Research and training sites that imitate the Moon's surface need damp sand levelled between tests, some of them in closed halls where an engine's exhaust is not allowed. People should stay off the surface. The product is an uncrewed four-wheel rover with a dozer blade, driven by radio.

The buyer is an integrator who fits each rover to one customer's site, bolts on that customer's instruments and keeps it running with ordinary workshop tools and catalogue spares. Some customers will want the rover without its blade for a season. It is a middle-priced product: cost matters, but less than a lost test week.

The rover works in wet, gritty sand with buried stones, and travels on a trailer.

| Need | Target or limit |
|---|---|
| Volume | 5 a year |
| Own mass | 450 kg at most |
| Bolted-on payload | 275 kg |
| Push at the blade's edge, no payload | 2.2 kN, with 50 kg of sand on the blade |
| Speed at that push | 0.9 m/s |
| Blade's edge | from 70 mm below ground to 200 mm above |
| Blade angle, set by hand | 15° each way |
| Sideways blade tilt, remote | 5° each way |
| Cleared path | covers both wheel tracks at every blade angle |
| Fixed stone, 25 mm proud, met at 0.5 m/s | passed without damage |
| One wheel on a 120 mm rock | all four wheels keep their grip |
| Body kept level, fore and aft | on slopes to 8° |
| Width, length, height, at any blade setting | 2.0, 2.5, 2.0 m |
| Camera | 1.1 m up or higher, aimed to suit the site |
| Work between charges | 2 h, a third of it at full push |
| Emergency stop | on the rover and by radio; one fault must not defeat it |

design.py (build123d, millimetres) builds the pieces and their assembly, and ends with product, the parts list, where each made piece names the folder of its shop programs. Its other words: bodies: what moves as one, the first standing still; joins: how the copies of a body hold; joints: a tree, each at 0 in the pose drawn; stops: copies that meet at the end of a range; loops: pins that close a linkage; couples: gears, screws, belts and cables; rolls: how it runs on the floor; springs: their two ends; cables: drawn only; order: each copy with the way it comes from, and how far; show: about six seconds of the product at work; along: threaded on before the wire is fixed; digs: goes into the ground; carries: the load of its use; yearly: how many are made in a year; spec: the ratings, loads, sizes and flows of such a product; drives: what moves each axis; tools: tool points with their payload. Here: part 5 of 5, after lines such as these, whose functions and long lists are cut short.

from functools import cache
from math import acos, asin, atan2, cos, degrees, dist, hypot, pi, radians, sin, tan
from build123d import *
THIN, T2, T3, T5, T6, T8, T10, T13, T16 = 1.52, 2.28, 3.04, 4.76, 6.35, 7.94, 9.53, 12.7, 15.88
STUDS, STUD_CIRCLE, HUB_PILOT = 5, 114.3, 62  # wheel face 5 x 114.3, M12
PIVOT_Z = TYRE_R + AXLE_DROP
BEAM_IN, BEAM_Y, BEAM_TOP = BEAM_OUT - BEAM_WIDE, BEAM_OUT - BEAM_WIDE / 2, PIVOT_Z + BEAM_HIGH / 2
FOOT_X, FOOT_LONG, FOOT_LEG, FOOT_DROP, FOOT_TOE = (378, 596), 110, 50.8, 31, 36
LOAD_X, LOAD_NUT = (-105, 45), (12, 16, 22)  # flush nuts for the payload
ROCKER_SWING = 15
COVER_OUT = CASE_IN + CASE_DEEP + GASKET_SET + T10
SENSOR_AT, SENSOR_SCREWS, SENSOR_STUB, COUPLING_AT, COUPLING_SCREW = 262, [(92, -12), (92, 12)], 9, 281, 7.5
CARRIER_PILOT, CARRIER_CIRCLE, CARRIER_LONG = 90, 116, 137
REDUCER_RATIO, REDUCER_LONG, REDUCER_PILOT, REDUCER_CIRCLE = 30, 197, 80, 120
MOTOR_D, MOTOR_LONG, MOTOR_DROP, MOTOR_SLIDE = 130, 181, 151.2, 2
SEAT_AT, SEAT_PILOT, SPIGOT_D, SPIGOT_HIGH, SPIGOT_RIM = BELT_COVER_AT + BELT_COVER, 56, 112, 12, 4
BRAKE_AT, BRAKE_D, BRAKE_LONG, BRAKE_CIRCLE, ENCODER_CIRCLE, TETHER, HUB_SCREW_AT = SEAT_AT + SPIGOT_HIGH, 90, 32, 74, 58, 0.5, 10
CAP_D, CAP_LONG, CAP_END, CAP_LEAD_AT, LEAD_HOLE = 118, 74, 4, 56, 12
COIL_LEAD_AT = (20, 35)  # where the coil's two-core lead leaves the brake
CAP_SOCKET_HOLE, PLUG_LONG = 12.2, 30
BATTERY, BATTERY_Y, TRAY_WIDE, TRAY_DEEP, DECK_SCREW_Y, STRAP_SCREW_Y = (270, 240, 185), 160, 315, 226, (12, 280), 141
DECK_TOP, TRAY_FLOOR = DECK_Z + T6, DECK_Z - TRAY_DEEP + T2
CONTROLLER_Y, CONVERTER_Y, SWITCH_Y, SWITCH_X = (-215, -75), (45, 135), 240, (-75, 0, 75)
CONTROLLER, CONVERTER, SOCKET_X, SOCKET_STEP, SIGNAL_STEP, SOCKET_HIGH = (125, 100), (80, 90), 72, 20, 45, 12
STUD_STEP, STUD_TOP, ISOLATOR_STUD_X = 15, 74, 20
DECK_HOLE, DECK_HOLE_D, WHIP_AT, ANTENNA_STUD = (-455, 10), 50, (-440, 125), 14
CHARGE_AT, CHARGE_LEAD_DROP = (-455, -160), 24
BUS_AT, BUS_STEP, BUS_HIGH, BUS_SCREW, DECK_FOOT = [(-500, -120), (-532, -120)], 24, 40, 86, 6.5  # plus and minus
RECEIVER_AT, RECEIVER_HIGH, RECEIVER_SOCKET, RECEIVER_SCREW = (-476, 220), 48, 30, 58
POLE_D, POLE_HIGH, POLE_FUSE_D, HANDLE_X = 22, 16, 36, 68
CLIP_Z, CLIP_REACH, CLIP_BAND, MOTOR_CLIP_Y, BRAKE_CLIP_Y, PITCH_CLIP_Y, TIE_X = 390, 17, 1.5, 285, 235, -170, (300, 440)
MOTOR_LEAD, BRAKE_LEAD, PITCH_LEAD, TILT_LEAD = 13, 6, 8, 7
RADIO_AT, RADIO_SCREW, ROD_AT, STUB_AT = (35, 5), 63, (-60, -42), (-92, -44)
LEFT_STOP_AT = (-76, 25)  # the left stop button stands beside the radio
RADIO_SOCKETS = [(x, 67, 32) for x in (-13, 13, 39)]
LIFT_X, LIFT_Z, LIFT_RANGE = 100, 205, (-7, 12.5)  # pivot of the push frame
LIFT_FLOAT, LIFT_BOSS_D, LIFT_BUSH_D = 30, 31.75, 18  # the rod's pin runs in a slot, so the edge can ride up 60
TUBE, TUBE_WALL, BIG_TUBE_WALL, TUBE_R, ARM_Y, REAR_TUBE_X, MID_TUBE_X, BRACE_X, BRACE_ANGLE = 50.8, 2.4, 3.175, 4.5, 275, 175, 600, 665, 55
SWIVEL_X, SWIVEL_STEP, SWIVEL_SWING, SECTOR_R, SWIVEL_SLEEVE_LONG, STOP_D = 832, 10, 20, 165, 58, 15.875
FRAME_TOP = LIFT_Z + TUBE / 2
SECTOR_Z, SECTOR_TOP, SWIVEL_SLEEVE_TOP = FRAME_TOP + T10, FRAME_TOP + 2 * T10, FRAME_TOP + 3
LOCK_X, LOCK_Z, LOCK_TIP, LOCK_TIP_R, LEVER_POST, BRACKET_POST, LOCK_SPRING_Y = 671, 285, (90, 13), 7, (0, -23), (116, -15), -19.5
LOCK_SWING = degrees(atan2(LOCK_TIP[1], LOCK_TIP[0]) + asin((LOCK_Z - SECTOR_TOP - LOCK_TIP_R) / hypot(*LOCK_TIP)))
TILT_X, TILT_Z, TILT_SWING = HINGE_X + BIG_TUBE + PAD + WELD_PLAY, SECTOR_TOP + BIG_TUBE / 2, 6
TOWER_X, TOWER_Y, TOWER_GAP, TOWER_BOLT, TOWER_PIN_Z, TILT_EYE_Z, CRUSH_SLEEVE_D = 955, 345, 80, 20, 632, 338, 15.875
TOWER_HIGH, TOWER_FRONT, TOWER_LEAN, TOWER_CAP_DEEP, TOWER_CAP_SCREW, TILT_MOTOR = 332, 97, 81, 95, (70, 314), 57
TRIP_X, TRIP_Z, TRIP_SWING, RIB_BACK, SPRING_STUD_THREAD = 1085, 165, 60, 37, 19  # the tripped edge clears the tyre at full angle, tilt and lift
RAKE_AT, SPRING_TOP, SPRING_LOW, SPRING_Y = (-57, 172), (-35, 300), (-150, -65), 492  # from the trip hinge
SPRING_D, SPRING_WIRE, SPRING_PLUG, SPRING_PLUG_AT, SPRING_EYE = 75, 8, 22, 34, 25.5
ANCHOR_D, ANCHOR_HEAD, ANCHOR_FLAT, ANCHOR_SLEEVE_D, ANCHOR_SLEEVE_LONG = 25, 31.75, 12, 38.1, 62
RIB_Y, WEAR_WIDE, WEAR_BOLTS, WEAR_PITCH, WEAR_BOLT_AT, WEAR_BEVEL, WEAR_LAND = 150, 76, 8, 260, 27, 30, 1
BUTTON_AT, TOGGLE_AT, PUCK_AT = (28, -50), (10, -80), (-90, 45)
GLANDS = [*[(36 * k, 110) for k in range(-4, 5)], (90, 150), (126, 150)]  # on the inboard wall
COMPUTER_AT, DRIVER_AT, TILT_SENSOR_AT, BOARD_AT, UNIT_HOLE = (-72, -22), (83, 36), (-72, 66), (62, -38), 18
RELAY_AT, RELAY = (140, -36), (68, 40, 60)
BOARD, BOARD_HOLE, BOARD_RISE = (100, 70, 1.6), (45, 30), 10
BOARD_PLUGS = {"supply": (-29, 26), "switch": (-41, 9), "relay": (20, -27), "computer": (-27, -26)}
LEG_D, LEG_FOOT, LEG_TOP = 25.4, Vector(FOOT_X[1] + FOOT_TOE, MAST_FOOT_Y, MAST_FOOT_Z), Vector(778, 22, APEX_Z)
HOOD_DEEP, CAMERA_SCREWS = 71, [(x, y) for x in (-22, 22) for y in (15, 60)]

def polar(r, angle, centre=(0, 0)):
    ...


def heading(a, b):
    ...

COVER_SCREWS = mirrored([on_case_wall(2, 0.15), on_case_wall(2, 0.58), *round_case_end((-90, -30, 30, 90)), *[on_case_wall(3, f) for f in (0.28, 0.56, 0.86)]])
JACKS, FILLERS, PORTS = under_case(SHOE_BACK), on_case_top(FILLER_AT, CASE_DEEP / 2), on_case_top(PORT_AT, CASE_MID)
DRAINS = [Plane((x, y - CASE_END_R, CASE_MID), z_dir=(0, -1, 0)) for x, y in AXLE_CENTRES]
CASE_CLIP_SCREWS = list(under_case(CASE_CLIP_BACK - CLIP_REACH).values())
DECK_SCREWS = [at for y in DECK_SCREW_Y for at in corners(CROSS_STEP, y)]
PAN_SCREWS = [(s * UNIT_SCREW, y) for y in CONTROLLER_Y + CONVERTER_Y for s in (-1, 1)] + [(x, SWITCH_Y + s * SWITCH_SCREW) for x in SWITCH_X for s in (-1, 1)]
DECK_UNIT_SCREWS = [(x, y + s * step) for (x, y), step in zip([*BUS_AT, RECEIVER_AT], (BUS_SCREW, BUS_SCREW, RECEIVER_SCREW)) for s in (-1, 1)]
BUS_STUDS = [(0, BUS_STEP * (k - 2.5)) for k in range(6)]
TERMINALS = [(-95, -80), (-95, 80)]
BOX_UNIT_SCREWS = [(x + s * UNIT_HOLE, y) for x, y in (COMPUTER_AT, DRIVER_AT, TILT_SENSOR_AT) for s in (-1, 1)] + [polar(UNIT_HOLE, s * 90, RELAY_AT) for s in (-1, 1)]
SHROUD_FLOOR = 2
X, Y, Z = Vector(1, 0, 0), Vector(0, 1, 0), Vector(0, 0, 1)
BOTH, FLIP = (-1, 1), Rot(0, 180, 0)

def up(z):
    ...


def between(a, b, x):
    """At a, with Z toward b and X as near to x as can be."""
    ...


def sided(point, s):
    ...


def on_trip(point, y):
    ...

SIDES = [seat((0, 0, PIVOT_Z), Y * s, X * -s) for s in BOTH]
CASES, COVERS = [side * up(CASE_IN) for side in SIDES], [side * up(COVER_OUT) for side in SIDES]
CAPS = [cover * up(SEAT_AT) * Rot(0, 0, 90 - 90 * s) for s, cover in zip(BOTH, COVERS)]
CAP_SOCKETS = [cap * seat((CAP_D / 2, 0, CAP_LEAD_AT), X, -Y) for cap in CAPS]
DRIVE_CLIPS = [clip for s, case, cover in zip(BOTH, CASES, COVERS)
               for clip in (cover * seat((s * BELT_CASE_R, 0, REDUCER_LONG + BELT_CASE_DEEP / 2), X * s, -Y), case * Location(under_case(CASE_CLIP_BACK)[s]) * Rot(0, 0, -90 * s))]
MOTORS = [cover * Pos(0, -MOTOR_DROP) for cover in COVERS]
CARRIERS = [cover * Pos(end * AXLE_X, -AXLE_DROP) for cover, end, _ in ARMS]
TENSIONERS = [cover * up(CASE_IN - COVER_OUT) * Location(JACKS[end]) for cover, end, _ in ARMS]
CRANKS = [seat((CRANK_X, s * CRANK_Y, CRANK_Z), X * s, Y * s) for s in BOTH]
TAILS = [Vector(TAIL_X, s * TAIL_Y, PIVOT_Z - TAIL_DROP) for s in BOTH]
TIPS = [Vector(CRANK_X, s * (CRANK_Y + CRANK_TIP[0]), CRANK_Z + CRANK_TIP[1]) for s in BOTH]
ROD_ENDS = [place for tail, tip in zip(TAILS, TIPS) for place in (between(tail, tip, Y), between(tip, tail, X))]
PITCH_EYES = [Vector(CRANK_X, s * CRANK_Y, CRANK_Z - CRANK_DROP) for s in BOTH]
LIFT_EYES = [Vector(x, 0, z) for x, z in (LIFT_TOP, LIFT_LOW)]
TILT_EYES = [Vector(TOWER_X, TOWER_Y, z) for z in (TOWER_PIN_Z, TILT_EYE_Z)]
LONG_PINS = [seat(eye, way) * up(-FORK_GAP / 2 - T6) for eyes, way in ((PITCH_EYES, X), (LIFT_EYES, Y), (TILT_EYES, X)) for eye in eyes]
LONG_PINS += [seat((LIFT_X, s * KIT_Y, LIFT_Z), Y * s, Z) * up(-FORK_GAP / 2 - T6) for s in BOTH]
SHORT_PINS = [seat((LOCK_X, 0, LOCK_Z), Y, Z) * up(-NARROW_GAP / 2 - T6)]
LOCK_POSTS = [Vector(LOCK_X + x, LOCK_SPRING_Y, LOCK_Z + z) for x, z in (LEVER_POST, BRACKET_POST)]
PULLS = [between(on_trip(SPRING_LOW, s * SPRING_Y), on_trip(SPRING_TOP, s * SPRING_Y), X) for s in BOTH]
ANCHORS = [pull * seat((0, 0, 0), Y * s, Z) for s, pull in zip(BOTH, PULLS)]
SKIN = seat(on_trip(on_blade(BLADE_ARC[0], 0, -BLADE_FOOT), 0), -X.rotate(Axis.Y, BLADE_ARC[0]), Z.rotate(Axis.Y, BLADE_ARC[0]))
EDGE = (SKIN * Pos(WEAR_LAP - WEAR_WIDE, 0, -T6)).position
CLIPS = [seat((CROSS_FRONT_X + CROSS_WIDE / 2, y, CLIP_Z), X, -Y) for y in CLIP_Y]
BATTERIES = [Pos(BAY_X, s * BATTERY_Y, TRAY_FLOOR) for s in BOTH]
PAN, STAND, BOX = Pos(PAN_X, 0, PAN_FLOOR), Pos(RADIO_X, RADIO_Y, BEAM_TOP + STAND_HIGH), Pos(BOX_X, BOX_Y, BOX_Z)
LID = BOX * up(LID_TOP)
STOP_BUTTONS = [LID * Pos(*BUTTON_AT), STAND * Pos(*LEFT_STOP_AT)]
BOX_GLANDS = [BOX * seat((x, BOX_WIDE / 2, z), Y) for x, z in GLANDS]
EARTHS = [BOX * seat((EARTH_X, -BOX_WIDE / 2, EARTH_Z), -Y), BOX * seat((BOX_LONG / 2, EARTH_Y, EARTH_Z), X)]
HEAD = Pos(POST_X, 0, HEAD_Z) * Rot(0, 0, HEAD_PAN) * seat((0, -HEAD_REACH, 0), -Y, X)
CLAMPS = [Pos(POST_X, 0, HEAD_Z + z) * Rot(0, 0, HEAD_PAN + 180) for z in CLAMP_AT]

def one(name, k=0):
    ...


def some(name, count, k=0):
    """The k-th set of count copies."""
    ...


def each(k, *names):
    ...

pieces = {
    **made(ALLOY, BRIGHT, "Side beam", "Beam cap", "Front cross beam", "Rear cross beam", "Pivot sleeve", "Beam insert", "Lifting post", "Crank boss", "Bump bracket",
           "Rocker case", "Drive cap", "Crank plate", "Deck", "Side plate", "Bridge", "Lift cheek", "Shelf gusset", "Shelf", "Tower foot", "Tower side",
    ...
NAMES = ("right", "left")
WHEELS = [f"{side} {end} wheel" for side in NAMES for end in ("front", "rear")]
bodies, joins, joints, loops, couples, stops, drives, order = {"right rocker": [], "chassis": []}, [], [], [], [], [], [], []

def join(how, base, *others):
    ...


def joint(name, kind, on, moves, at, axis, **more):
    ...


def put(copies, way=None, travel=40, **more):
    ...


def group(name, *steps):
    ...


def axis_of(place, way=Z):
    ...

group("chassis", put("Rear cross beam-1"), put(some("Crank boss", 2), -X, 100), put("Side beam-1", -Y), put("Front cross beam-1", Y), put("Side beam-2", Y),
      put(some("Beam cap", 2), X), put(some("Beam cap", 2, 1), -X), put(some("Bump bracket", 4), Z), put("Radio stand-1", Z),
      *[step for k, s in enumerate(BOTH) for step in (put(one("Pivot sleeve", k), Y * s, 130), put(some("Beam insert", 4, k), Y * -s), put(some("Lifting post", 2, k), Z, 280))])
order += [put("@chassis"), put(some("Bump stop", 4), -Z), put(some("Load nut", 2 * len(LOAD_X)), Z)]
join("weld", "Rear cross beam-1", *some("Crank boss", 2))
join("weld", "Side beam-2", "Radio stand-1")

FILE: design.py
# Rockers with their drives
for k, (s, side) in enumerate(zip(BOTH, NAMES)):
    out, rocker = Y * s, f"{side} rocker"
    join("weld", one("Side beam", k), "Front cross beam-1", "Rear cross beam-1", one("Beam cap", k), one("Beam cap", k + 2), one("Pivot sleeve", k),
         *some("Beam insert", 4, k), *some("Lifting post", 2, k), *some("Bump bracket", 2, k))
    join("press", one("Pivot sleeve", k), *some("Pivot bush", 2, k))
    join("press", one("Rocker case", k), *some("Cover dowel", 2, k))
    join("crimp", one("Side beam", k), *some("Load nut", len(LOAD_X), k))
    join("press", one("Belt case", k), *some("Belt dowel", 2, k))
    join("press", one("Brake seat", k), one("Input bearing outer ring", k))
    join("press", one("Input shaft", k), one("Input bearing inner ring", k))
    bodies[rocker] = [
        *each(k, "Rocker case", "Rocker gasket", "Rocker cover", "Breather", "Filler plug", "Trunnion", "Pivot nipple", "Thrust washer", "Pivot tab washer", "Pivot nut",
              "Sensor coupling", "Sensor shaft", "Tail lug", "Reducer housing", "Belt case", "Motor stator", "Belt", "Belt gasket", "Belt cover",
              "Brake seat", "Input bearing outer ring", "Cap seal", "Brake", "Encoder", "Drive cap", "Cap socket", "Cap socket nut"),
        *each(2 * k, "Rod end ball", "Ball bolt", "Ball nut"), *some("Ball spacer", 2, 2 * k), *some("Brake lead clip", 2, k + 1),
        *[copy for name, count in (("Cover screw", len(COVER_SCREWS)), ("Trunnion screw", 6), ("Tail screw", 3), ("Carrier screw", 8), ("Bearing outer ring", 4),
                                   ("Reducer screw", 4), ("Face washer", 8), ("Face screw", 8), ("Belt cover screw", 6), ("Brake screw", 3)) for copy in some(name, count, k)],
        *[copy for name in ("Cover dowel", "Bearing carrier", "Axle seal", "Chain", "Chain shoe", "Tension screw", "Tension nut", "Drain plug", "Port plug", "Coupling screw",
                            "Belt dowel", "Encoder screw", "Cap screw", "Case clip screw", "Drive clip screw") for copy in some(name, 2, k)]]
    bodies[f"{side} output"] = each(k, "Reducer output", "Twin sprocket", "Sprocket washer", "Sprocket screw")
    bodies[f"{side} input"] = [*each(k, "Reducer input", "Input shaft", "Input pulley", "Input bearing inner ring", "Brake key", "Brake hub", "Input nut", "Encoder hub", "Hub screw"),
                               *some("Input key", 2, k), *some("Brake spacer", 2, k)]
    bodies[f"{side} rotor"] = each(k, "Motor rotor", "Pulley spacer", "Pulley key", "Motor pulley", "Pulley washer", "Pulley screw")
    joint(rocker, "hinge", *("chassis", rocker)[::s], (0, s * BEAM_Y, PIVOT_Z), -out, range=[-ROCKER_SWING, ROCKER_SWING], holds_by="load")
    stops += [{"joint": rocker, "at": end * ROCKER_SWING, "between": [one("Rocker case", k), one("Bump stop", 2 * k + n)]} for n, end in enumerate((1, -1))]
    for shaft, place in (("output", COVERS[k]), ("input", COVERS[k] * up(REDUCER_LONG)), ("rotor", MOTORS[k] * up(REDUCER_LONG))):
        joint(f"{side} {shaft}", "hinge", rocker, f"{side} {shaft}", place.position, Y)
    front, rear = 2 * k, 2 * k + 1
    couples += [
        {"follows": f"{side} output", "drive": WHEELS[front], "between": [one("Twin sprocket", k), one("Axle sprocket", front)], "belt": one("Chain", front)},
        {"follows": WHEELS[rear], "drive": f"{side} output", "between": [one("Axle sprocket", rear), one("Twin sprocket", k)], "belt": one("Chain", rear)},
        {"follows": f"{side} input", "drive": f"{side} output", "ratio": REDUCER_RATIO, "between": each(k, "Reducer input", "Reducer output"), "unit": True},
        {"follows": f"{side} rotor", "drive": f"{side} input", "between": each(k, "Motor pulley", "Input pulley"), "belt": one("Belt", k)}]
    # 6.4 N m (8.5 at the controller's 70 A) x 90 x 0.85, up to 200 degrees a second; above that the motor's 2 kW holds, to 400.
    # Both wheels of the side share it; it is listed on the front one
    drives.append({"joint": WHEELS[front], "by": each(k, "Motor stator", "Motor rotor"), "rated": 490, "peak": 650, "speed": 400, "brake": True})

    on_cover, in_case = [], []
    for w in (front, rear):
        jack_way = axis_of(TENSIONERS[w])
        bodies[WHEELS[w]] = [*each(w, "Axle", "Bearing spacer", "Sprocket spacer", "Axle sprocket", "Dirt shield", "Wheel hub", "Rim", "Tyre"),
                             *some("Bearing inner ring", 2, w), *some("Axle tab washer", 2, w), *some("Axle nut", 2, w), *some("Wheel stud", STUDS, w), *some("Wheel nut", STUDS, w)]
        joint(WHEELS[w], "hinge", rocker, WHEELS[w], (CARRIERS[w] * up(CARRIER_LONG / 2)).position, Y)
        join("press", one("Bearing carrier", w), *some("Bearing outer ring", 2, w), one("Axle seal", w))
        join("press", one("Axle", w), *some("Bearing inner ring", 2, w))
        join("press", one("Rim", w), one("Tyre", w))  # levered over the flange and seated by its air
        group(f"hub {w + 1}", put(one("Wheel hub", w)), put(some("Wheel stud", STUDS, w), -out))
        group(f"axle {w + 1}", put(one("Bearing carrier", w)), put(each(2 * w + 1, "Bearing outer ring", "Bearing inner ring"), out), put(one("Axle seal", w), out),
              put(one("Axle", w), out, 210), put(one("Bearing spacer", w), -out, 180), put(each(2 * w, "Bearing outer ring", "Bearing inner ring"), -out, 80),
              put(one("Sprocket spacer", w), -out, 60), put(one("Dirt shield", w), out, 70), put(f"@hub {w + 1}", out, 70),
              put(one("Axle tab washer", 2 * w + 1), out), put(one("Axle nut", 2 * w + 1), out))
        group(f"tensioner {w + 1}", put(one("Tension screw", w)), put(one("Tension nut", w), -jack_way, 50))
        group(f"wheel {w + 1}", put(one("Rim", w)), put(one("Tyre", w), out, 260))
        on_cover += [put(f"@axle {w + 1}", out, 80), put(some("Carrier screw", 4, w), -out), put(one("Axle sprocket", w), -out, 50),
                     put(one("Axle tab washer", 2 * w), -out), put(one("Axle nut", 2 * w), -out)]
        in_case += [put(one("Chain shoe", w), out, 60), put(f"@tensioner {w + 1}", jack_way, 50)]
    group(f"{side} final drive", put(one("Rocker cover", k)), put(each(k, "Reducer housing", "Reducer output", "Reducer input"), out, 70),
          put(some("Reducer screw", 4, k), -out), put(one("Twin sprocket", k), -out), put(one("Sprocket washer", k), -out),
          put(one("Sprocket screw", k), -out), *on_cover, *[put(chain, in_place="wound") for chain in some("Chain", 2, k)])
    group(rocker, put(one("Rocker case", k)), put(one("Trunnion", k), -out), put(some("Trunnion screw", 6, k), out, 80), put(one("Tail lug", k), -out),
          put(some("Tail screw", 3, k), -out), put(some("Cover dowel", 2, k), out), *in_case, put(one("Rocker gasket", k), out), put(f"@{side} final drive", out, 80),
          put(some("Cover screw", len(COVER_SCREWS), k), out), put(one("Breather", k), axis_of(CASES[k], FILLERS[k].z_dir)),
          put(one("Filler plug", k), axis_of(CASES[k], FILLERS[1 - k].z_dir)), put(one("Brake lead clip", 2 * k + 3), axis_of(DRIVE_CLIPS[2 * k + 1])),
          *[put(one(name, 2 * k + n), axis_of(CASES[k], wall.z_dir))
            for name, walls in (("Drain plug", DRAINS), ("Port plug", PORTS), ("Case clip screw", CASE_CLIP_SCREWS)) for n, wall in enumerate(walls)])
    group(f"{side} motor", put(one("Belt case", k)), put(some("Belt dowel", 2, k), out), put(each(k, "Motor stator", "Motor rotor"), -out, 60),
          put(some("Face washer", 4, 2 * k + 1), out, 70), put(some("Face screw", 4, 2 * k + 1), out, 70), put(one("Pulley spacer", k), out, 60),
          put(one("Pulley key", k), path=[list(Z * 8), list(out * 40)]), put(one("Motor pulley", k), out), put(one("Pulley washer", k), out), put(one("Pulley screw", k), out),
          put(one("Brake lead clip", 2 * k + 2), -X), put(one("Drive clip screw", 2 * k), X * s), put(one("Drive clip screw", 2 * k + 1), X * -s))
    group(f"{side} shaft", put(one("Input shaft", k)), put(some("Input key", 2, k), Z, 10))
    group(f"{side} brake seat", put(one("Brake seat", k)), put(each(k, "Input bearing outer ring", "Input bearing inner ring"), -out), put(one("Cap seal", k), out))
    group(f"{side} cap", put(one("Drive cap", k)), put(one("Cap socket", k), -X), put(one("Cap socket nut", k), path=[list(X * 20), list(out * -80)]))
    group(f"{side} sensor", put(one("Sensor bracket", k)), put(each(k, "Angle sensor", "Sensor shaft"), -out), put(one("Sensor nut", k), out))
    order += [put(one("Pivot bush", 2 * k), out), put(one("Pivot bush", 2 * k + 1), -out), put(one("Pivot seal", 2 * k), out), put(one("Pivot seal", 2 * k + 1), -out),
              put(f"@{rocker}", out, 220), *[put(copy, -out) for copy in each(k, "Thrust washer", "Pivot tab washer", "Pivot nut", "Pivot nipple", "Sensor coupling")],
              put(f"@{side} sensor", -out), put(some("Sensor screw", 2, k), -out), put(some("Coupling screw", 2, k), Z),
              put(f"@{side} shaft", out, 60), put(f"@{side} motor", out, 320), put(some("Face washer", 4, 2 * k), out, 70),
              put(some("Face screw", 4, 2 * k), out, 70), put(one("Input pulley", k), out, 110), put(one("Brake spacer", 2 * k), out, 90),
              put(one("Belt", k), in_place="wound"),  # the endless belt slips on with the motor slid up
              put(one("Belt gasket", k), out, 80), put(one("Belt cover", k), out, 80), put(some("Belt cover screw", 6, k), out), put(f"@{side} brake seat", out, 80),
              put(one("Brake spacer", 2 * k + 1), out, 70), put(one("Brake key", k), Z, 10), put(each(k, "Brake", "Brake hub"), out, 60),
              put(some("Brake screw", 3, k), out, 60), put(one("Input nut", k), out), put(each(k, "Encoder", "Encoder hub"), out),
              put(some("Encoder screw", 2, k), out), put(one("Hub screw", k), Z),
              put(f"@{side} cap", out, 80), put(one("Cap screw", 2 * k), X * s, 20), put(one("Cap screw", 2 * k + 1), X * -s, 20)]

    # Bell crank and link
    crank, link = f"{side} crank", f"{side} link"
    along = axis_of(ROD_ENDS[2 * k])
    bodies[crank] = [one("Crank hub", k), *some("Crank plate", 2, k), *each(2 * k + 1, "Rod end ball", "Ball bolt", "Ball nut"), *some("Ball spacer", 2, 2 * k + 1),
                     *each(k, "Long pin", "Pin clip", "Grease nipple")]
    bodies[link] = [one("Link rod", k), *some("Rod end", 2, k), *some("Link nut", 2, k)]
    joint(crank, "hinge", "chassis", crank, CRANKS[k].position, X)
    joint(link, "ball", rocker, link, TAILS[k], along)
    loops.append({"between": [link, crank], "at": list(TIPS[k]), "axis": list(X), "type": "ball"})
    join("press", one("Crank hub", k), *some("Crank plate", 2, k))
    group(crank, put(one("Crank hub", k)), put(one("Crank plate", 2 * k), -X), put(one("Crank plate", 2 * k + 1), X), put(one("Grease nipple", k), Z))
    for n, way in ((2 * k, along), (2 * k + 1, -along)):
        group(f"rod end {n + 1}", put(each(n, "Rod end", "Rod end ball")), put(one("Link nut", n), way))
    group(link, put(one("Link rod", k)), put(f"@rod end {2 * k + 1}", -along), put(f"@rod end {2 * k + 2}", along))
    order += [put(f"@{crank}", -X), put(one("Crank screw", k), -X, 100), put(one("Ball spacer", 4 * k), out, 20), put(f"@{link}", out, 60),
              put(one("Ball bolt", 2 * k), -out, 60), put(one("Ball spacer", 4 * k + 1), out), put(one("Ball nut", 2 * k), out),
              put(some("Ball spacer", 2, 2 * k + 1), out), put(one("Ball bolt", 2 * k + 1), -X, 60), put(one("Ball nut", 2 * k + 1), X, 20)]


def pinned(name, k, places, travel=50):
    """The steps that put a clevis pin through its fork and clip it."""
    clip = k + len(LONG_PINS) * (name == "Short pin")
    return [put(one(name, k), axis_of(places[k], -Z), travel), put(one("Pin clip", clip), axis_of(places[k], -X), 16)]


def actuator(name, on, to, eyes, pin_axis, stroke, newtons, speed, slot=0):
    """Its case is pinned to the body on, its rod to the body to. slot: how far the rod's pin can run down in its lugs."""
    case, rod = f"{name} actuator", f"{name} rod"
    middle, out = (eyes[0] + eyes[1]) / 2, (eyes[1] - eyes[0]).normalized()
    bodies[case], bodies[rod] = [one(case.capitalize())], [one(rod.capitalize())]
    if slot:
        joint(f"{name} float", "turn-slide", to, rod, eyes[1], -Z, about=list(pin_axis), range=[0, slot], holds_by="load")
        joint(f"{name} stroke", "slide", rod, case, middle, -out, range=stroke, after={f"{name} float.slide": 0})
        loops.append({"between": [case, on], "at": list(eyes[0]), "axis": list(pin_axis)})
    else:
        joint(f"{name} eye", "hinge", on, case, eyes[0], pin_axis)
        joint(f"{name} stroke", "slide", case, rod, middle, out, range=stroke)
        loops.append({"between": [rod, to], "at": list(eyes[1]), "axis": list(pin_axis)})
    # It has no brake: its lead screw locks itself
    drives.append({"joint": f"{name} stroke", "by": bodies[case] + bodies[rod], "rated": newtons, "peak": newtons, "speed": speed, "brake": True})


def strokes(eyes, axis, angles):
    """How far an actuator runs out while the link that carries its rod turns to each angle."""
    return sorted(round((Vector(Vertex(*eyes[1]).rotate(axis, a)) - eyes[0]).length - (eyes[1] - eyes[0]).length, 1) for a in angles)


def spring_swing(trip):
    """How far the trip springs swing about their anchors while the blade trips by that angle."""
    top = polar(hypot(*SPRING_TOP), heading((0, 0), SPRING_TOP) - trip)
    return round(heading(SPRING_LOW, SPRING_TOP) - heading(SPRING_LOW, top), 1)


def tripped(trip, rise):
    return {"blade trip": trip, "lift float.slide": rise, **{f"{side} anchor": spring_swing(trip) for side in NAMES}}


# Body pitch: the full stroke turns the chassis 10 degrees each way on both rockers, which the ground keeps parallel; nothing couples them here
actuator("pitch", "right crank", "left crank", PITCH_EYES, X, [-73, 82], 6000, 12)
order += [put(["Pitch actuator-1", "Pitch rod-1"], -Z, 140), *pinned("Long pin", 0, LONG_PINS), *pinned("Long pin", 1, LONG_PINS)]

# Batteries, power deck and radio
for k in range(2):
    join("press", one("Battery tray", k), *some("Tray nut", 2, k))
    group(f"battery {k + 1}", put(one("Battery tray", k)), put(some("Tray nut", 2, k), -Z), put(one("Battery", k), Z, 260), put(one("Battery strap", k), Z, 260),
          put(some("Strap screw", 2, k), Z))
    order.append(put(f"@battery {k + 1}", Z, 280))
group("power deck", put("Deck-1"), put(["Grommet-1", "Charge socket-1", "Whip antenna-1"], Z), put(["Socket nut-1", "Antenna nut-3"], -Z), put("Power pan-1", Z),
      put([*some("Traction controller", 2), *each(0, "Actuator converter", "Logic converter", "Contactor", "Fuse block", "Isolator")], Z, 60),
      put(some("Pan screw", len(PAN_SCREWS)), Z), put(some("Stud boot", 6), Z), put([*some("Bus bar", 2), "Stop receiver-1"], Z), put(some("Unit screw", len(DECK_UNIT_SCREWS)), Z))
for k, switch in enumerate(each(0, "Contactor", "Fuse block", "Isolator")):
    join("press", switch, *some("Stud boot", 2, k))
order += [put("Main fuse-1", Z), put("Pole screw-1", Z), put("@power deck", Z), put(some("Deck screw", len(DECK_SCREWS)), Z, 130), put("Radio-1", Z),
          put(some("Radio screw", 2), Z), put(each(0, "Rod antenna", "Stub antenna"), Z), put(some("Antenna nut", 2), -Z, 20),
          put(["Stop switch-2", "Stop button-2"], Z, 60), put("Stop nut-2", -Z, 50)]

# Kit frame
join("weld", "Bridge-1", *some("Side plate", 2), *some("Lift cheek", 2), "Shelf gusset-1")
join("weld", "Shelf-1", "Side plate-1", "Shelf gusset-1")
group("kit frame", put("Bridge-1"), put("Lift cheek-1", -Y, 320), put("Lift cheek-2", Y, 320), put("Side plate-1", -Y), put("Side plate-2", Y),
      put("Lift boss-1", -Y), put("Lift boss-2", Y), put("Shelf gusset-1", Z), put("Shelf-1", Z))
order.append(put("@kit frame", X, 620))
for k, s in enumerate(BOTH):
    join("weld", one("Side plate", k), one("Lift boss", k))
    join("press", one("Lift boss", k), one("Lift bush", k))
    order += [put(some("Kit shim", 2, 2 * k), -X, 70), put(some("Kit bolt", 2, k), Y * -s), put(one("Lift bush", k), Y * -s)]

# Push frame and lift
bodies["push frame"] = [*some("Push arm", 2), *some("Push brace", 2), *some("Push lug", 4), *some("Lift lug", 2), *some("Swivel stop", 2), *some("Long pin", 2, 3),
                        *some("Cross tube", 2), *each(0, "Rear tube", "Swivel plate", "Swivel sleeve", "Swivel cap", "Swivel bolt", "Swivel nut"),
                        *each(0, "Lock lug", "Lock bracket", "Lock spring", "Short pin"), "Spring post-2", *some("Pin clip", 3, 2), *some("Cable tie", 2)]
for k in range(2):
    join("weld", one("Push arm", k), "Rear tube-1", *some("Cross tube", 2), *each(k, "Push brace", "Swivel stop"))
join("tie", "Push arm-2", *some("Cable tie", 2))
join("weld", "Rear tube-1", *some("Push lug", 4))
join("weld", "Cross tube-1", *some("Lift lug", 2), "Swivel plate-1")
join("weld", "Cross tube-2", *some("Push brace", 2), "Swivel plate-1", "Swivel sleeve-1")
join("weld", "Swivel plate-1", "Lock lug-1", "Lock bracket-1")
group("push frame", put("Rear tube-1"), put(some("Push lug", 4), -X), put(some("Push arm", 2), X), put(some("Cross tube", 2), Z, 60),
      put(some("Push brace", 2), Z, 60), put(some("Lift lug", 2) + some("Swivel stop", 2), Z), put("Swivel plate-1", Z, 60), put("Swivel sleeve-1", Z, 80),
      put(["Lock lug-1", "Lock bracket-1"], Z))
joint("blade lift", "hinge", "chassis", "push frame", (LIFT_X, 0, LIFT_Z), -Y, range=list(LIFT_RANGE))
# The frame hangs on the pin and can ride up over a stone; run out to the slot's other end, the actuator presses the blade down
actuator("lift", "chassis", "push frame", LIFT_EYES, Y, strokes(LIFT_EYES, Axis((LIFT_X, 0, LIFT_Z), -Y), LIFT_RANGE), 4000, 16, slot=LIFT_FLOAT)
bodies["lift rod"] += ["Long pin-4", "Pin clip-4"]
stops += [{"joint": "lift float.slide", "at": end, "between": ["Long pin-4", "Lift lug-1"]} for end in (0, LIFT_FLOAT)]
order += [put(["Lift actuator-1", "Lift rod-1"], X, 200), *pinned("Long pin", 2, LONG_PINS), put("@push frame", -Z, 120),
          *pinned("Long pin", 6, LONG_PINS), *pinned("Long pin", 7, LONG_PINS), *pinned("Long pin", 3, LONG_PINS)]

# Hinge frame, its lock and the upright
bodies["hinge frame"] = [*each(0, "Sector plate", "Hinge tube", "Tilt pin", "Tilt washer", "Tilt bolt", "Tower foot", "Tower backing", "Tower cap"),
                         *some("Wear pad", 2), *some("Pad screw", 4), *some("Pad nut", 4), *some("Tower cap screw", 2), "Grease nipple-3",
                         *some("Tower side", 2), *some("Tower head", 2), *some("Crush sleeve", 2), *some("Tower bolt", 2), *some("Tower nut", 2), "Long pin-5", "Pin clip-5"]
bodies["lock lever"] = ["Lock lever-1", "Spring post-1"]
join("weld", "Hinge tube-1", "Sector plate-1", "Tilt pin-1")
join("crimp", "Hinge tube-1", *some("Pad nut", 4))
for k in range(2):
    join("weld", one("Tower side", k), "Tower foot-1", *some("Tower head", 2))
join("press", "Lock lever-1", "Spring post-1")
join("press", "Lock bracket-1", "Spring post-2")
joint("angle lock", "hinge", "push frame", "lock lever", (LOCK_X, 0, LOCK_Z), Y, range=[0, LOCK_SWING])
joint("blade angle", "hinge", "push frame", "hinge frame", (SWIVEL_X, 0, SECTOR_Z + T10 / 2), Z, range=[-SWIVEL_SWING, SWIVEL_SWING],
      after={"angle lock": LOCK_SWING}, holds_by=["Lock lever-1", "Sector plate-1"])  # it catches in five notches, not at every angle
stops += [{"joint": "angle lock", "at": end, "between": ["Lock lever-1", "Sector plate-1"]} for end in (0, LOCK_SWING)]
stops += [{"joint": "blade angle", "at": s * SWIVEL_SWING, "between": ["Hinge tube-1", one("Swivel stop", k)]} for k, s in enumerate(BOTH)]
group("hinge frame", put("Hinge tube-1"), put("Tilt pin-1", X, 80), put("Sector plate-1", -Z))
group("upright", put("Tower foot-1"), put(some("Tower side", 2), Z), put(some("Tower head", 2), Z, 60))
order += [put("@hinge frame", X, 260), put("Swivel cap-1", Z), put("Swivel bolt-1", Z, 120), put("Swivel nut-1", -Z), put("Grease nipple-3", Z),
          put("Lock lever-1", Z, 80), *pinned("Short pin", 0, SHORT_PINS),
          put(some("Spring post", 2), -Y), put("Lock spring-1", -Y), put(some("Pad nut", 4), X), put(some("Wear pad", 2), X), put(some("Pad screw", 4), X),
          put(some("Crush sleeve", 2), Z, 80)]

# Tilt beam and blade
bodies["tilt beam"] = ["Tilt beam-1", "Tilt sleeve-1", "Long pin-6", "Pin clip-6", "Grease nipple-4",
                       *[copy for k in range(2) for copy in each(k, "Tilt bush", "Tilt lug", "Trip lug", "Trip stop", "Anchor sleeve",
                                                                 "Rake stop", "Rake bolt", "Rake nut", "Trip bush", "Trip bolt", "Trip nut")]]
bodies["blade"] = ["Blade skin-1", "Wear bar-1", *some("Blade rib", 4), *some("Hinge rib", 2), *some("Spring rib", 2), *some("Spring stud", 2), *some("Stud bolt", 2),
                   *some("Rib bush", 2), *some("Wear bolt", WEAR_BOLTS), *some("Wear nut", WEAR_BOLTS)]
join("weld", "Tilt beam-1", "Tilt sleeve-1", *some("Tilt lug", 2), *some("Trip lug", 2))
join("press", "Tilt sleeve-1", *some("Tilt bush", 2))
join("weld", "Blade skin-1", *some("Blade rib", 4), *some("Hinge rib", 2), *some("Spring rib", 2))
joint("blade tilt", "hinge", "hinge frame", "tilt beam", (TILT_X, 0, TILT_Z), X, range=[-TILT_SWING, TILT_SWING])
actuator("tilt", "hinge frame", "tilt beam", TILT_EYES, X, strokes(TILT_EYES, Axis((0, 0, TILT_Z), X), (-TILT_SWING, TILT_SWING)), 6000, 12)
# The springs hold the blade shut with 325 N m: 2.4 kN at the edge with its sand on it, just over the working push. Past that their arm shrinks and it breaks away
# At the stop 90 N m is left to shut it; each pulls 1.9 kN there, 750 MPa in its wire
# In a trip the edge dips 8, which the float takes up, and ends 23 higher
joint("blade trip", "hinge", "tilt beam", "blade", (TRIP_X, 0, TRIP_Z), Y, range=[0, TRIP_SWING])
stops += [{"joint": "blade trip", "at": end, "between": ["Hinge rib-1", stop]} for end, stop in ((0, "Rake stop-1"), (TRIP_SWING, "Trip stop-1"))]
group("tilt beam", put("Tilt beam-1"), put("Tilt sleeve-1", X, 80), put(some("Tilt lug", 2), Z),
      *[step for k, s in enumerate(BOTH) for step in (put(one("Trip lug", k), Y * s), put(each(k, "Trip stop", "Anchor sleeve"), Y * s, 70))])
group("tilt unit", put("@upright"), put(["Tilt actuator-1", "Tilt rod-1"], path=[[0, 0, -45], [120, 0, 0]]), *pinned("Long pin", 4, LONG_PINS))
group("blade", put("Blade skin-1"), put(some("Blade rib", 4) + some("Hinge rib", 2) + some("Spring rib", 2), -X, 120))
order += [put("Tilt bush-1", X, 90), put("@tilt beam", X, 120), put("Tilt bush-2", X), put("Tilt washer-1", X), put("Tilt bolt-1", X), put("Grease nipple-4", Z),
          *[put(one(name, k), Y * s * way, travel) for k, s in enumerate(BOTH) for name, way, travel in (("Rake stop", 1, 40), ("Rake bolt", 1, 50), ("Rake nut", -1, 20))],
          put("@tilt unit", Z, 60), put(some("Tower bolt", 2), Z, 110), put("Tower backing-1", -Z), put(some("Tower nut", 2), -Z), *pinned("Long pin", 5, LONG_PINS, 150),
          put("Tower cap-1", Z, 110), put("Tower cap screw-1", -Y), put("Tower cap screw-2", Y), put("@blade", X, 160)]
for k, (s, side) in enumerate(zip(BOTH, NAMES)):
    out, pull, anchor = Y * s, axis_of(PULLS[k]), f"{side} anchor"
    bodies[anchor] = each(k, "Spring anchor", "Anchor washer", "Anchor screw", "Spring bolt washer", "Spring bolt", "Spring nut", "Trip spring")
    joint(anchor, "hinge", "tilt beam", anchor, (ANCHORS[k] * up(-ANCHOR_HEAD)).position, Y, range=[0, spring_swing(TRIP_SWING)], holds_by="load")
    join("weld", one("Trip lug", k), *each(k, "Trip stop", "Anchor sleeve"))
    join("press", one("Hinge rib", k), one("Rib bush", k))
    order += [put(one("Rib bush", k), out), put(one("Trip bush", k), out), put(one("Trip bolt", k), out, 55), put(one("Trip nut", k), -out),
              put(one("Spring anchor", k), out, 80), put(one("Anchor washer", k), -out),
              put(one("Anchor screw", k), -out), put(one("Trip spring", k), -X, 120), put(one("Spring stud", k), out, 110), put(one("Stud bolt", k), -out, 30),
              put(one("Spring nut", k), -X), put(one("Spring bolt washer", k), -pull), put(one("Spring bolt", k), -pull, 205)]
order += [put("Wear bar-1", axis_of(SKIN, -Z)), put(some("Wear bolt", WEAR_BOLTS), axis_of(SKIN, -Z)), put(some("Wear nut", WEAR_BOLTS), axis_of(SKIN), 20)]

# Control box
for k, button in enumerate(("stop button", "left stop button")):
    bodies[button] = [one("Stop button", k)]
    joint(button, "slide", "chassis", button, (STOP_BUTTONS[k] * up(15)).position, -Z, range=[0, 5], holds_by=each(k, "Stop button", "Stop switch"))
join("weld", "Box body-1", "Box side-1", "Gland side-1")
join("press", "Box body-1", *some("Standoff", 4), *some("Lid nut", 4))
join("glue", "Box lid-1", "Lid gasket-1")
group("box shell", put("Box body-1"), put("Box side-1", -Y), put("Gland side-1", Y))
group("control box", put("@box shell"), put(some("Standoff", 4), -Z), put(some("Lid nut", 2), X, 10), put(some("Lid nut", 2, 1), -X, 10), put(some("Gland", len(GLANDS)), Y),
      put(some("Gland nut", len(GLANDS)), -Y, 20),
      *[put(one(name, k), axis_of(screw, way), 20) for k, screw in enumerate(EARTHS) for name, way in (("Earth screw", Z), ("Earth nut", -Z))],
      put(each(0, "Computer", "Actuator driver", "Tilt sensor", "Safety relay"), Z, 220), put(some("Module screw", len(BOX_UNIT_SCREWS)), -Z),
      put("Interlock board-1", Z, 220), put(some("Board screw", 4), Z))
group("lid", put("Box lid-1"), put("Lid gasket-1", -Z), put(["Stop switch-1", "Stop button-1"], Z, 60), put(["Power switch-1", "Position antenna-1"], Z),
      put(["Stop nut-1", *some("Panel nut", 2)], -Z, 60))
order += [put(some("Rubber mount", 4), Z), put("@control box", Z), put(some("Mount screw", 4), Z), put("@lid", Z, 60),
          *[put(some(name, 2, k), X * s) for k, s in enumerate(BOTH) for name in ("Lid spacer", "Lid screw")]]

# Mast, head and wheels
look = axis_of(HEAD)
for k in range(2):
    join("weld", one("Mast leg", k), one("Mast foot", 2 * k + 1), one("Knee plate", k), "Apex plate-1")
    join("weld", one("Mast stay", k), one("Mast foot", 2 * k), one("Knee plate", k))
    join("clamp", "Mast post-1", one("Head arm", k))
    group(f"mast side {k + 1}", put(one("Mast leg", k)), put(one("Knee plate", k), sided(LEG_TOP - LEG_FOOT, BOTH[k]).normalized(), 480),
          put(one("Mast stay", k), -Z), put(some("Mast foot", 2, k), -Z))
join("weld", "Apex plate-1", "Mast post-1")
join("press", "Mast post-1", "Post plug-1")
group("mast", put("Apex plate-1"), put("@mast side 1", -Z), put("@mast side 2", -Z), put("Mast post-1", Z))
group("head", put("Back plate-1"), put("Lead grommet-1", look), put(some("Head arm", 2), -look), put(some("Plate screw", 4), look), put("Head housing-1", look),
      put("Head lid-1", axis_of(HEAD, X), 170), put(some("Ledge screw", 4), Z, 20),
      put(["Upper plate-1", "Lower plate-1"], look), put("Camera shroud-1", look), put("Camera-1", look), put(some("Camera screw", 4), -look, 100))
order += [put(some("Kit shim", 2, 1) + some("Kit shim", 2, 3), -Z, 160), put("@mast", path=[[105, 0, 0], [0, 0, 300]]),
          *[put(one("Mast bolt", 2 * k + n), path=[[0, -130 * s, 0], [480 - x, 0, 0], [0, 0, 500]]) for k, s in enumerate(BOTH) for n, x in enumerate(FOOT_X)],
          put("@head", Z, 140), put(some("Clamp screw", 2), axis_of(CLAMPS[0], X)), put("Post plug-1", Z), put(some("Knee screw", 2), Z, 15)]
for w in range(4):
    order += [put(f"@wheel {w + 1}", Y * BOTH[w // 2], 320), put(some("Wheel nut", STUDS, w), Y * BOTH[w // 2], 120)]
order += [put([*some("Motor lead clip", 2), *some("Brake lead clip", 2), "Pitch lead clip-1"], X), put(some("Clip screw", len(CLIPS)), X),
          put(some("Cable tie", 2), in_place="tied")]

moving = {copy for copies in bodies.values() for copy in copies}
bodies["chassis"] = [copy for stage in order for step in stage.get("steps", [stage]) for copy in step["put"] if copy[0] != "@" and copy not in moving]


def lead(d, *way, finish="black rubber"):
    """A cable round corners, each as wide as its neighbours allow. A body's name holds for the corners after it; the corner before it hangs slack."""
    body, points = "chassis", []
    for item in way:
        if isinstance(item, str):
            body = item
        else:
            points.append((body, Vector(item)))
    runs = [b - a for (_, a), (_, b) in zip(points, points[1:])]
    room = [run.length / (1 if k in (0, len(runs) - 1) else 2) for k, run in enumerate(runs)]
    through = [(*points[0], runs[0])]
    for k, (body, corner) in enumerate(points[1:-1]):
        reach = min(room[k:k + 2])
        through.append((body, corner - runs[k].normalized() * reach, runs[k]))
        if points[k + 2][0] == body:
            through.append((body, corner + runs[k + 1].normalized() * reach, runs[k + 1]))
    through = [p for p, after in zip(through, through[1:] + points[-1:]) if (p[1] - after[1]).length > 2] + [(*points[-1], runs[-1])]
    return {"d": d, "finish": finish, "through": [[body, [round(v, 1) for v in at], [round(v, 3) for v in run.normalized()]] for body, at, run in through]}


def on(place, *points):
    return [(place * Pos(*p)).position for p in points]


def rising(point, high):
    return [point, point + Z * high]


def hoop(d, a, b, high):
    top = max(a.Z, b.Z) + high
    return lead(d, *rising(a, top - a.Z), *rising(b, top - b.Z)[::-1])


def controller(k, end, step):
    return on(PAN, (end * SOCKET_X, CONTROLLER_Y[k] + step, CONTROLLER[1] + SOCKET_HIGH))[0]


def converter(k, end, step):
    return on(PAN, (end * SOCKET_X, CONVERTER_Y[k] + step, CONVERTER[1] + SOCKET_HIGH))[0]


def stud(k, x, y):
    return on(PAN, (SWITCH_X[k] + x, SWITCH_Y + y, STUD_TOP))[0]


def module(at, high, x):
    return on(BOX, (at[0] + x, at[1], THIN + high + 8))[0]


def clipped(k, d):
    """The corners that lead a cable upward through clip k."""
    return on(CLIPS[k], *[(0, -z, d / 2 + CLIP_BAND) for z in (-20 - 6.5 * d, -20, 20)])


def into_box(k, reach, socket):
    """The corners from outside gland k to a socket in the box."""
    way = on(BOX_GLANDS[k], (0, 0, reach), (0, 0, 10), (0, 0, 0), (0, 0, -50))
    return [*[p for p in way if p.Y > socket.Y + 30], Vector(socket.X, socket.Y, way[0].Z), socket]


def under_payload(start, y, z, k, reach, socket):
    """The corners down the deck's front, forward below the tops of the side beams, and up through gland k."""
    way = into_box(k, reach, socket)
    return [*start, (-148, y, start[-1].Z), (-148, y, z - 50), (20, way[0].Y, z), (way[0].X, way[0].Y, z), *way]


COMPUTER = [module(COMPUTER_AT, 50, 16 * (k - 3)) for k in range(7)]
DRIVER = [module(DRIVER_AT, 36, x - DRIVER_AT[0]) for x in (22, *[x for x, _ in GLANDS[5:9]], 54)]
SAFETY = [module((RELAY_AT[0], RELAY_AT[1] + 9 * (2.5 - k)), RELAY[2], 0) for k in range(6)]
PLUGS = {name: on(BOX * Pos(*BOARD_AT), (*p, BOARD_RISE + BOARD[2]))[0] for name, p in BOARD_PLUGS.items()}
POLES = [on(battery, (x, y, BATTERY[2] + 9))[0] for battery in BATTERIES for x, y in TERMINALS]
PLUS, MINUS = (on(Pos(*at, DECK_TOP + BUS_HIGH), *BUS_STUDS) for at in BUS_AT)
RECEIVER = on(Pos(*RECEIVER_AT, DECK_TOP + RECEIVER_HIGH), (0, -RECEIVER_SOCKET), (0, RECEIVER_SOCKET), (0, 0))
RADIO = [on(STAND * Pos(*RADIO_AT), (x, y, z), (x, y + 30, z), (x, y + 30, -45)) for x, y, z in RADIO_SOCKETS]
HOLE, CHARGE = Pos(*DECK_HOLE, POLES[0].Z), Vector(*CHARGE_AT, DECK_TOP - CHARGE_LEAD_DROP)

# Supply rails
#   51.2 V, 200 A: two batteries in series, main fuse on the plus pole, isolator, fuse block, contactor and plus bus bar; the minus bus bar returns; 35 mm2 leads
#     Each traction controller (70 A peak) and the actuator converter have their own pair of leads from the bus bars
#     Only the two battery leads pass from the bay to the deck; they come off above it, and it lifts off over them
#   24 V, 30 A: actuator converter, to the actuator driver, and from there through the safety relay to the brakes and the controllers' torque-off inputs
#   12 V, 10 A: logic converter, fed from the 5 A tap; through the interlock board and the power switch to the computer, safety relay and stop receiver
#   Charging, 30 A: the socket in the deck, to the 30 A tap and the minus bus bar
# Each traction controller: its motor (three phases, Hall sensors), its 24 V brake and encoder, its rocker's angle sensor, and CAN
# Actuator driver: pitch, lift and tilt actuators (10 A each), each on one cable with its limit switches and potentiometer
# Computer: camera, radio, tilt sensor and position antenna, each with its supply in the same cable; CAN; a heartbeat to the interlock board, and the stop's state from it
# Safety relay: the stop button on the box, the stop receiver (with the left button in series) and the board's watchdog each reach it on two channels. Any of them drops the contactor's coil and the 24 V of
#   brakes and torque-off inputs. It closes again only on the start key of the operator's transmitter, and only if the contactor's mirror contact shows it open
cables = [
    lead(10, POLES[0] + X * 11, POLES[0] + X * 55, POLES[3] + X * 55, POLES[3] + X * 11),
    lead(10, POLES[1] + Y * 11, *on(HOLE, (0, -8, 0), (0, -8, 62), (0, -8, 124)), *rising(MINUS[5], 48)[::-1]),
    lead(10, POLES[2] - Y * POLE_FUSE_D / 2, *on(HOLE, (0, 8, 0), (0, 8, 70), (0, 8, 200)), *rising(stud(2, ISOLATOR_STUD_X, -STUD_STEP), 80)[::-1]),
    *[lead(5, CHARGE + Vector(4 * s, 9), CHARGE + Vector(14 * s, 50, 1), *on(HOLE, (13 * s, -40, 13), (13 * s, -3, 13), (13 * s, -3, high)), *rising(end, rise)[::-1])
      for s, high, end, rise in ((1, 229, stud(1, -STUD_STEP, 0), 117), (-1, 190, MINUS[4], 114))],
    hoop(10, stud(2, ISOLATOR_STUD_X, STUD_STEP), stud(1, 0, STUD_STEP), 45),
    hoop(10, stud(1, 0, -STUD_STEP), stud(0, 0, -STUD_STEP), 40),
    lead(10, *rising(stud(0, 0, STUD_STEP), 50), (-520, 130, 683), (-520, 0, 683), *rising(PLUS[5], 86)[::-1]),
    *[hoop(10, controller(k, -1, step), bus, high)
      for k, step, bus, high in ((0, -SOCKET_STEP, PLUS[2], 115), (0, SOCKET_STEP, MINUS[0], 45), (1, -SOCKET_STEP, MINUS[1], 36), (1, SOCKET_STEP, PLUS[3], 50))],
    *[hoop(5, converter(k, -1, step), bus, high) for k, step, bus, high in ((0, -SOCKET_STEP, PLUS[4], 20), (0, SOCKET_STEP, MINUS[2], 50), (1, -SOCKET_STEP, MINUS[3], 75))],
    hoop(5, stud(1, STUD_STEP, 0), converter(1, -1, SOCKET_STEP), 22),
    hoop(5, controller(0, -1, SIGNAL_STEP), controller(1, -1, -SIGNAL_STEP), 24),
    lead(6, *RADIO[2][:2], (-150, 470, 650), (-150, 270, 650), (-150, 270, 490), (20, -40, 535), (100, -40, 535), *into_box(0, 108, COMPUTER[0])),
    lead(5, *under_payload(rising(controller(0, 1, SIGNAL_STEP), 25), -158, 535, 1, 60, COMPUTER[1])),
    lead(6, *on(HEAD, (0, 0, T2 + HOOD_DEEP + T5 + SHROUD_FLOOR), (0, 0, -40), (-70, 0, -40), (-125, -170, -40), (-160, -260, -30)), (570, -90, 775), (172, -50, 740),
         *into_box(2, 85, COMPUTER[3])),
    lead(6, *under_payload(rising(converter(1, 1, -SOCKET_STEP), 28), 115, 522, 3, 95, PLUGS["supply"])),
    lead(5, *under_payload(rising(stud(0, STUD_STEP, 0), 100), 195, 512, 4, 105, SAFETY[3])),
    lead(8, *under_payload(rising(converter(0, 1, -SOCKET_STEP), 35), 25, 512, 5, 85, DRIVER[1])),
    lead(6, *under_payload(rising(RECEIVER[1], 110), 250, 520, 9, 120, SAFETY[1])),
    lead(5, *under_payload(rising(controller(1, 1, SIGNAL_STEP), 25), -15, 522, 10, 72, SAFETY[0])),
    lead(PITCH_LEAD, "pitch actuator", *on(between(*PITCH_EYES, -Z), (63, 0, 38), (63, 0, 0), (150, 0, 0)),
         "chassis", (-330, -215, 270), clipped(4, PITCH_LEAD)[0] - Z * 70, *clipped(4, PITCH_LEAD), (-90, -110, 515), (316, -86, 515), *into_box(6, 62, DRIVER[2])),
    lead(TILT_LEAD, "tilt actuator", *on(between(*TILT_EYES, Y), (0, TILT_MOTOR, 10), (0, TILT_MOTOR, -52), (0, -45, -52)),
         "hinge frame", (885, TOWER_Y, 470), (862, TOWER_Y, 345), (830, 200, 335), (SWIVEL_X, -20, 335),
         "push frame", (690, 120, 300), *[(x, ARM_Y, FRAME_TOP + TILT_LEAD / 2) for x in (560, 210)], (70, 240, FRAME_TOP + 14),
         "chassis", (90, 90, 380), (125, -54, 440), (175, -54, 538), (352, -54, 538), *into_box(7, 94, DRIVER[3])),
    lead(8, "lift actuator", *on(between(*LIFT_EYES, X), (67, 0, 12), (67, 0, -66)), (590, 10, 865), (625, -10, 700),
         "chassis", (520, -85, 610), (388, -60, 600), *into_box(8, 80, DRIVER[4])),
    hoop(5, PLUGS["computer"], COMPUTER[6], 25),
    hoop(5, PLUGS["relay"], SAFETY[5], 25),

    hoop(4, DRIVER[5], SAFETY[2], 20),
    hoop(4, DRIVER[0], COMPUTER[5], 25),
    hoop(4, module(TILT_SENSOR_AT, 22, 0), COMPUTER[4], 25),
    *[lead(d, *on(LID, (*at, -deep), (*at, -deep - 30)), *rising(socket, 50)[::-1])
      for d, at, deep, socket in ((5, BUTTON_AT, 45, SAFETY[4]), (4, TOGGLE_AT, 28, PLUGS["switch"]), (3, PUCK_AT, 12, COMPUTER[2]))],
    lead(3, (*WHIP_AT, DECK_TOP - ANTENNA_STUD), (*WHIP_AT, DECK_TOP - 27), *on(HOLE, (-26, 95, 9), (-26, 45, 9), (-11, 12, 12), (-11, 12, 45), (-11, 12, 110)),
         *rising(RECEIVER[0], 26)[::-1]),
    *[lead(5, *on(STAND, (*at, -ANTENNA_STUD), (*at, -45)), *RADIO[k][::-1]) for k, at in enumerate((STUB_AT, ROD_AT))],
    lead(4, *on(STAND, (*LEFT_STOP_AT, -45), (*LEFT_STOP_AT, -62)), (-428, 300, 572), (-428, 255, 628), *rising(RECEIVER[2], 23)[::-1]),
]
# The drive's leads run inboard in the lee of reducer and motor, clipped to the belt case and the rocker
for k, (s, side) in enumerate(zip(BOTH, NAMES)):
    y, gland = CONTROLLER_Y[k], s * (MOTOR_D / 2 + 6)
    motor_way, brake_way = clipped(k, MOTOR_LEAD), clipped(k + 2, BRAKE_LEAD)
    outer, inner = (on(clip, (0, 0, BRAKE_LEAD / 2 + CLIP_BAND))[0] for clip in DRIVE_CLIPS[2 * k:2 * k + 2])
    if side == "left":
        motor_way += [motor_way[-1] + Z * 80, (-135, y + SOCKET_STEP, 468), (-135, y + SOCKET_STEP, 715)]
        brake_way += [brake_way[-1] + Z * 40, (-155, y - SOCKET_STEP, 450)]
    else:
        motor_way += [(-135, -305, 665), (-335, -290, 705), (-300, -225, 790)]
    cables += [
        lead(MOTOR_LEAD, f"{side} rocker", *on(MOTORS[k], (gland, 0, REDUCER_LONG + 4 - MOTOR_LONG), (gland, 0, -10), (gland, -16, -80), (gland, -16, -150)),
             "chassis", *motor_way, *rising(controller(k, 1, SOCKET_STEP), 44 if k else 100)[::-1], finish="grey rubber"),
        lead(4, f"{side} rocker", *on(CAPS[k], (23, 0, CAP_LEAD_AT)), *on(CAP_SOCKETS[k], (0, 0, -11))),
        lead(3, f"{side} rocker", *on(CAPS[k], (*COIL_LEAD_AT, SPIGOT_HIGH + BRAKE_LONG), (*COIL_LEAD_AT, CAP_LEAD_AT), (30, 4, CAP_LEAD_AT), (CAP_D / 2 - 11, 4, CAP_LEAD_AT))),
        lead(BRAKE_LEAD, f"{side} rocker", Vector(outer.X, s * (COVER_OUT + SEAT_AT + CAP_LEAD_AT - PLUG_LONG), outer.Z), outer - Y * s * 10, outer - Y * s * 35,
             *on(COVERS[k], (s * 66, -70, 110), (s * 66, -85, 45)), inner + Y * s * 55, inner + Y * s * 10, inner - Y * s * 20,
             *on(COVERS[k], (s * 92, -172, -85), (s * 92, -172, -310)),
             "chassis", *brake_way, (-150, y - SOCKET_STEP, 700), *rising(controller(k, 1, -SOCKET_STEP), 29)[::-1]),
        lead(4, *on(SIDES[k] * up(SENSOR_AT - T2 - 11), (0, 24, 0), (0, 70, 0)), (-158, y - SIGNAL_STEP, 470), (-158, y - SIGNAL_STEP, 692),
             *rising(controller(k, 1, -SIGNAL_STEP), 21)[::-1])]

product = {
    "name": "Four-wheel rover with dozer blade",
    "yearly": 5,
    "pieces": pieces,
    "bodies": bodies,
    "joins": joins,
    "joints": joints,
    "loops": loops,
    "couples": couples,
    "stops": stops,
    "drives": drives,
    "springs": [{"copy": "Lock spring-1", "from": ["push frame", list(LOCK_POSTS[1])], "to": ["lock lever", list(LOCK_POSTS[0])]},
                *[{"copy": one("Trip spring", k), "from": [f"{NAMES[k]} anchor", list((PULLS[k] * up(SPRING_PLUG_AT)).position)],
                    "to": ["blade", list(on_trip(SPRING_TOP, s * SPRING_Y))]}
                  for k, s in enumerate(BOTH)]],
    "rolls": {"along": [1, 0, 0], "wheels": [[wheel, one("Tyre", w)] for w, wheel in enumerate(WHEELS)]},
    "digs": ["Wear bar-1", "Blade skin-1", *some("Blade rib", 4), *some("Hinge rib", 2), *some("Spring rib", 2),
             *some("Wear bolt", WEAR_BOLTS), *some("Wear nut", WEAR_BOLTS)],
    "tools": [{"on": "Wear bar-1", "at": list(EDGE), "payload_kg": 50},  # the sand that rides on the blade
              {"on": "Side beam-1", "at": [sum(LOAD_X) / 2, 0, BEAM_TOP], "payload_kg": 275}],  # it is bolted across both beams
    "carries": [{"on": some("Side beam", 2), "newtons": 2700}],  # 275 kg of payload
    "cables": cables,
    "order": order,
    "show": [{"move": {"lift stroke": -100, "lift float.slide": 0, "angle lock": LOCK_SWING}, "seconds": 0.8},
             {"move": {"blade angle": SWIVEL_STEP, "tilt stroke": 25, "pitch stroke": -37.6, "right rocker": 5}, "seconds": 0.8},
             {"move": {"angle lock": 0, "tilt stroke": 0, "pitch stroke": 0, "right rocker": 0, "roll": 200}, "seconds": 0.8},
             {"move": {"lift stroke": 10, "roll": 450}, "seconds": 0.7},
             {"move": {"roll": 1200}, "seconds": 1.4},
             {"move": {**tripped(20, 4), "roll": 1260}, "seconds": 0.3},
             {"move": {**tripped(55, 8), "roll": 1330}, "seconds": 0.3},
             {"move": {**tripped(0, 0), "lift stroke": -80, "roll": 1700}, "seconds": 1}],
    "spec": {"grams": 350000, "volts": 51.2,
             "loads": [{"on": "Wear bar-1", "newtons": 2200, "way": [-1, 0, 0], "at": list(EDGE)}]},  # the push at which the unladen tyres slip
}
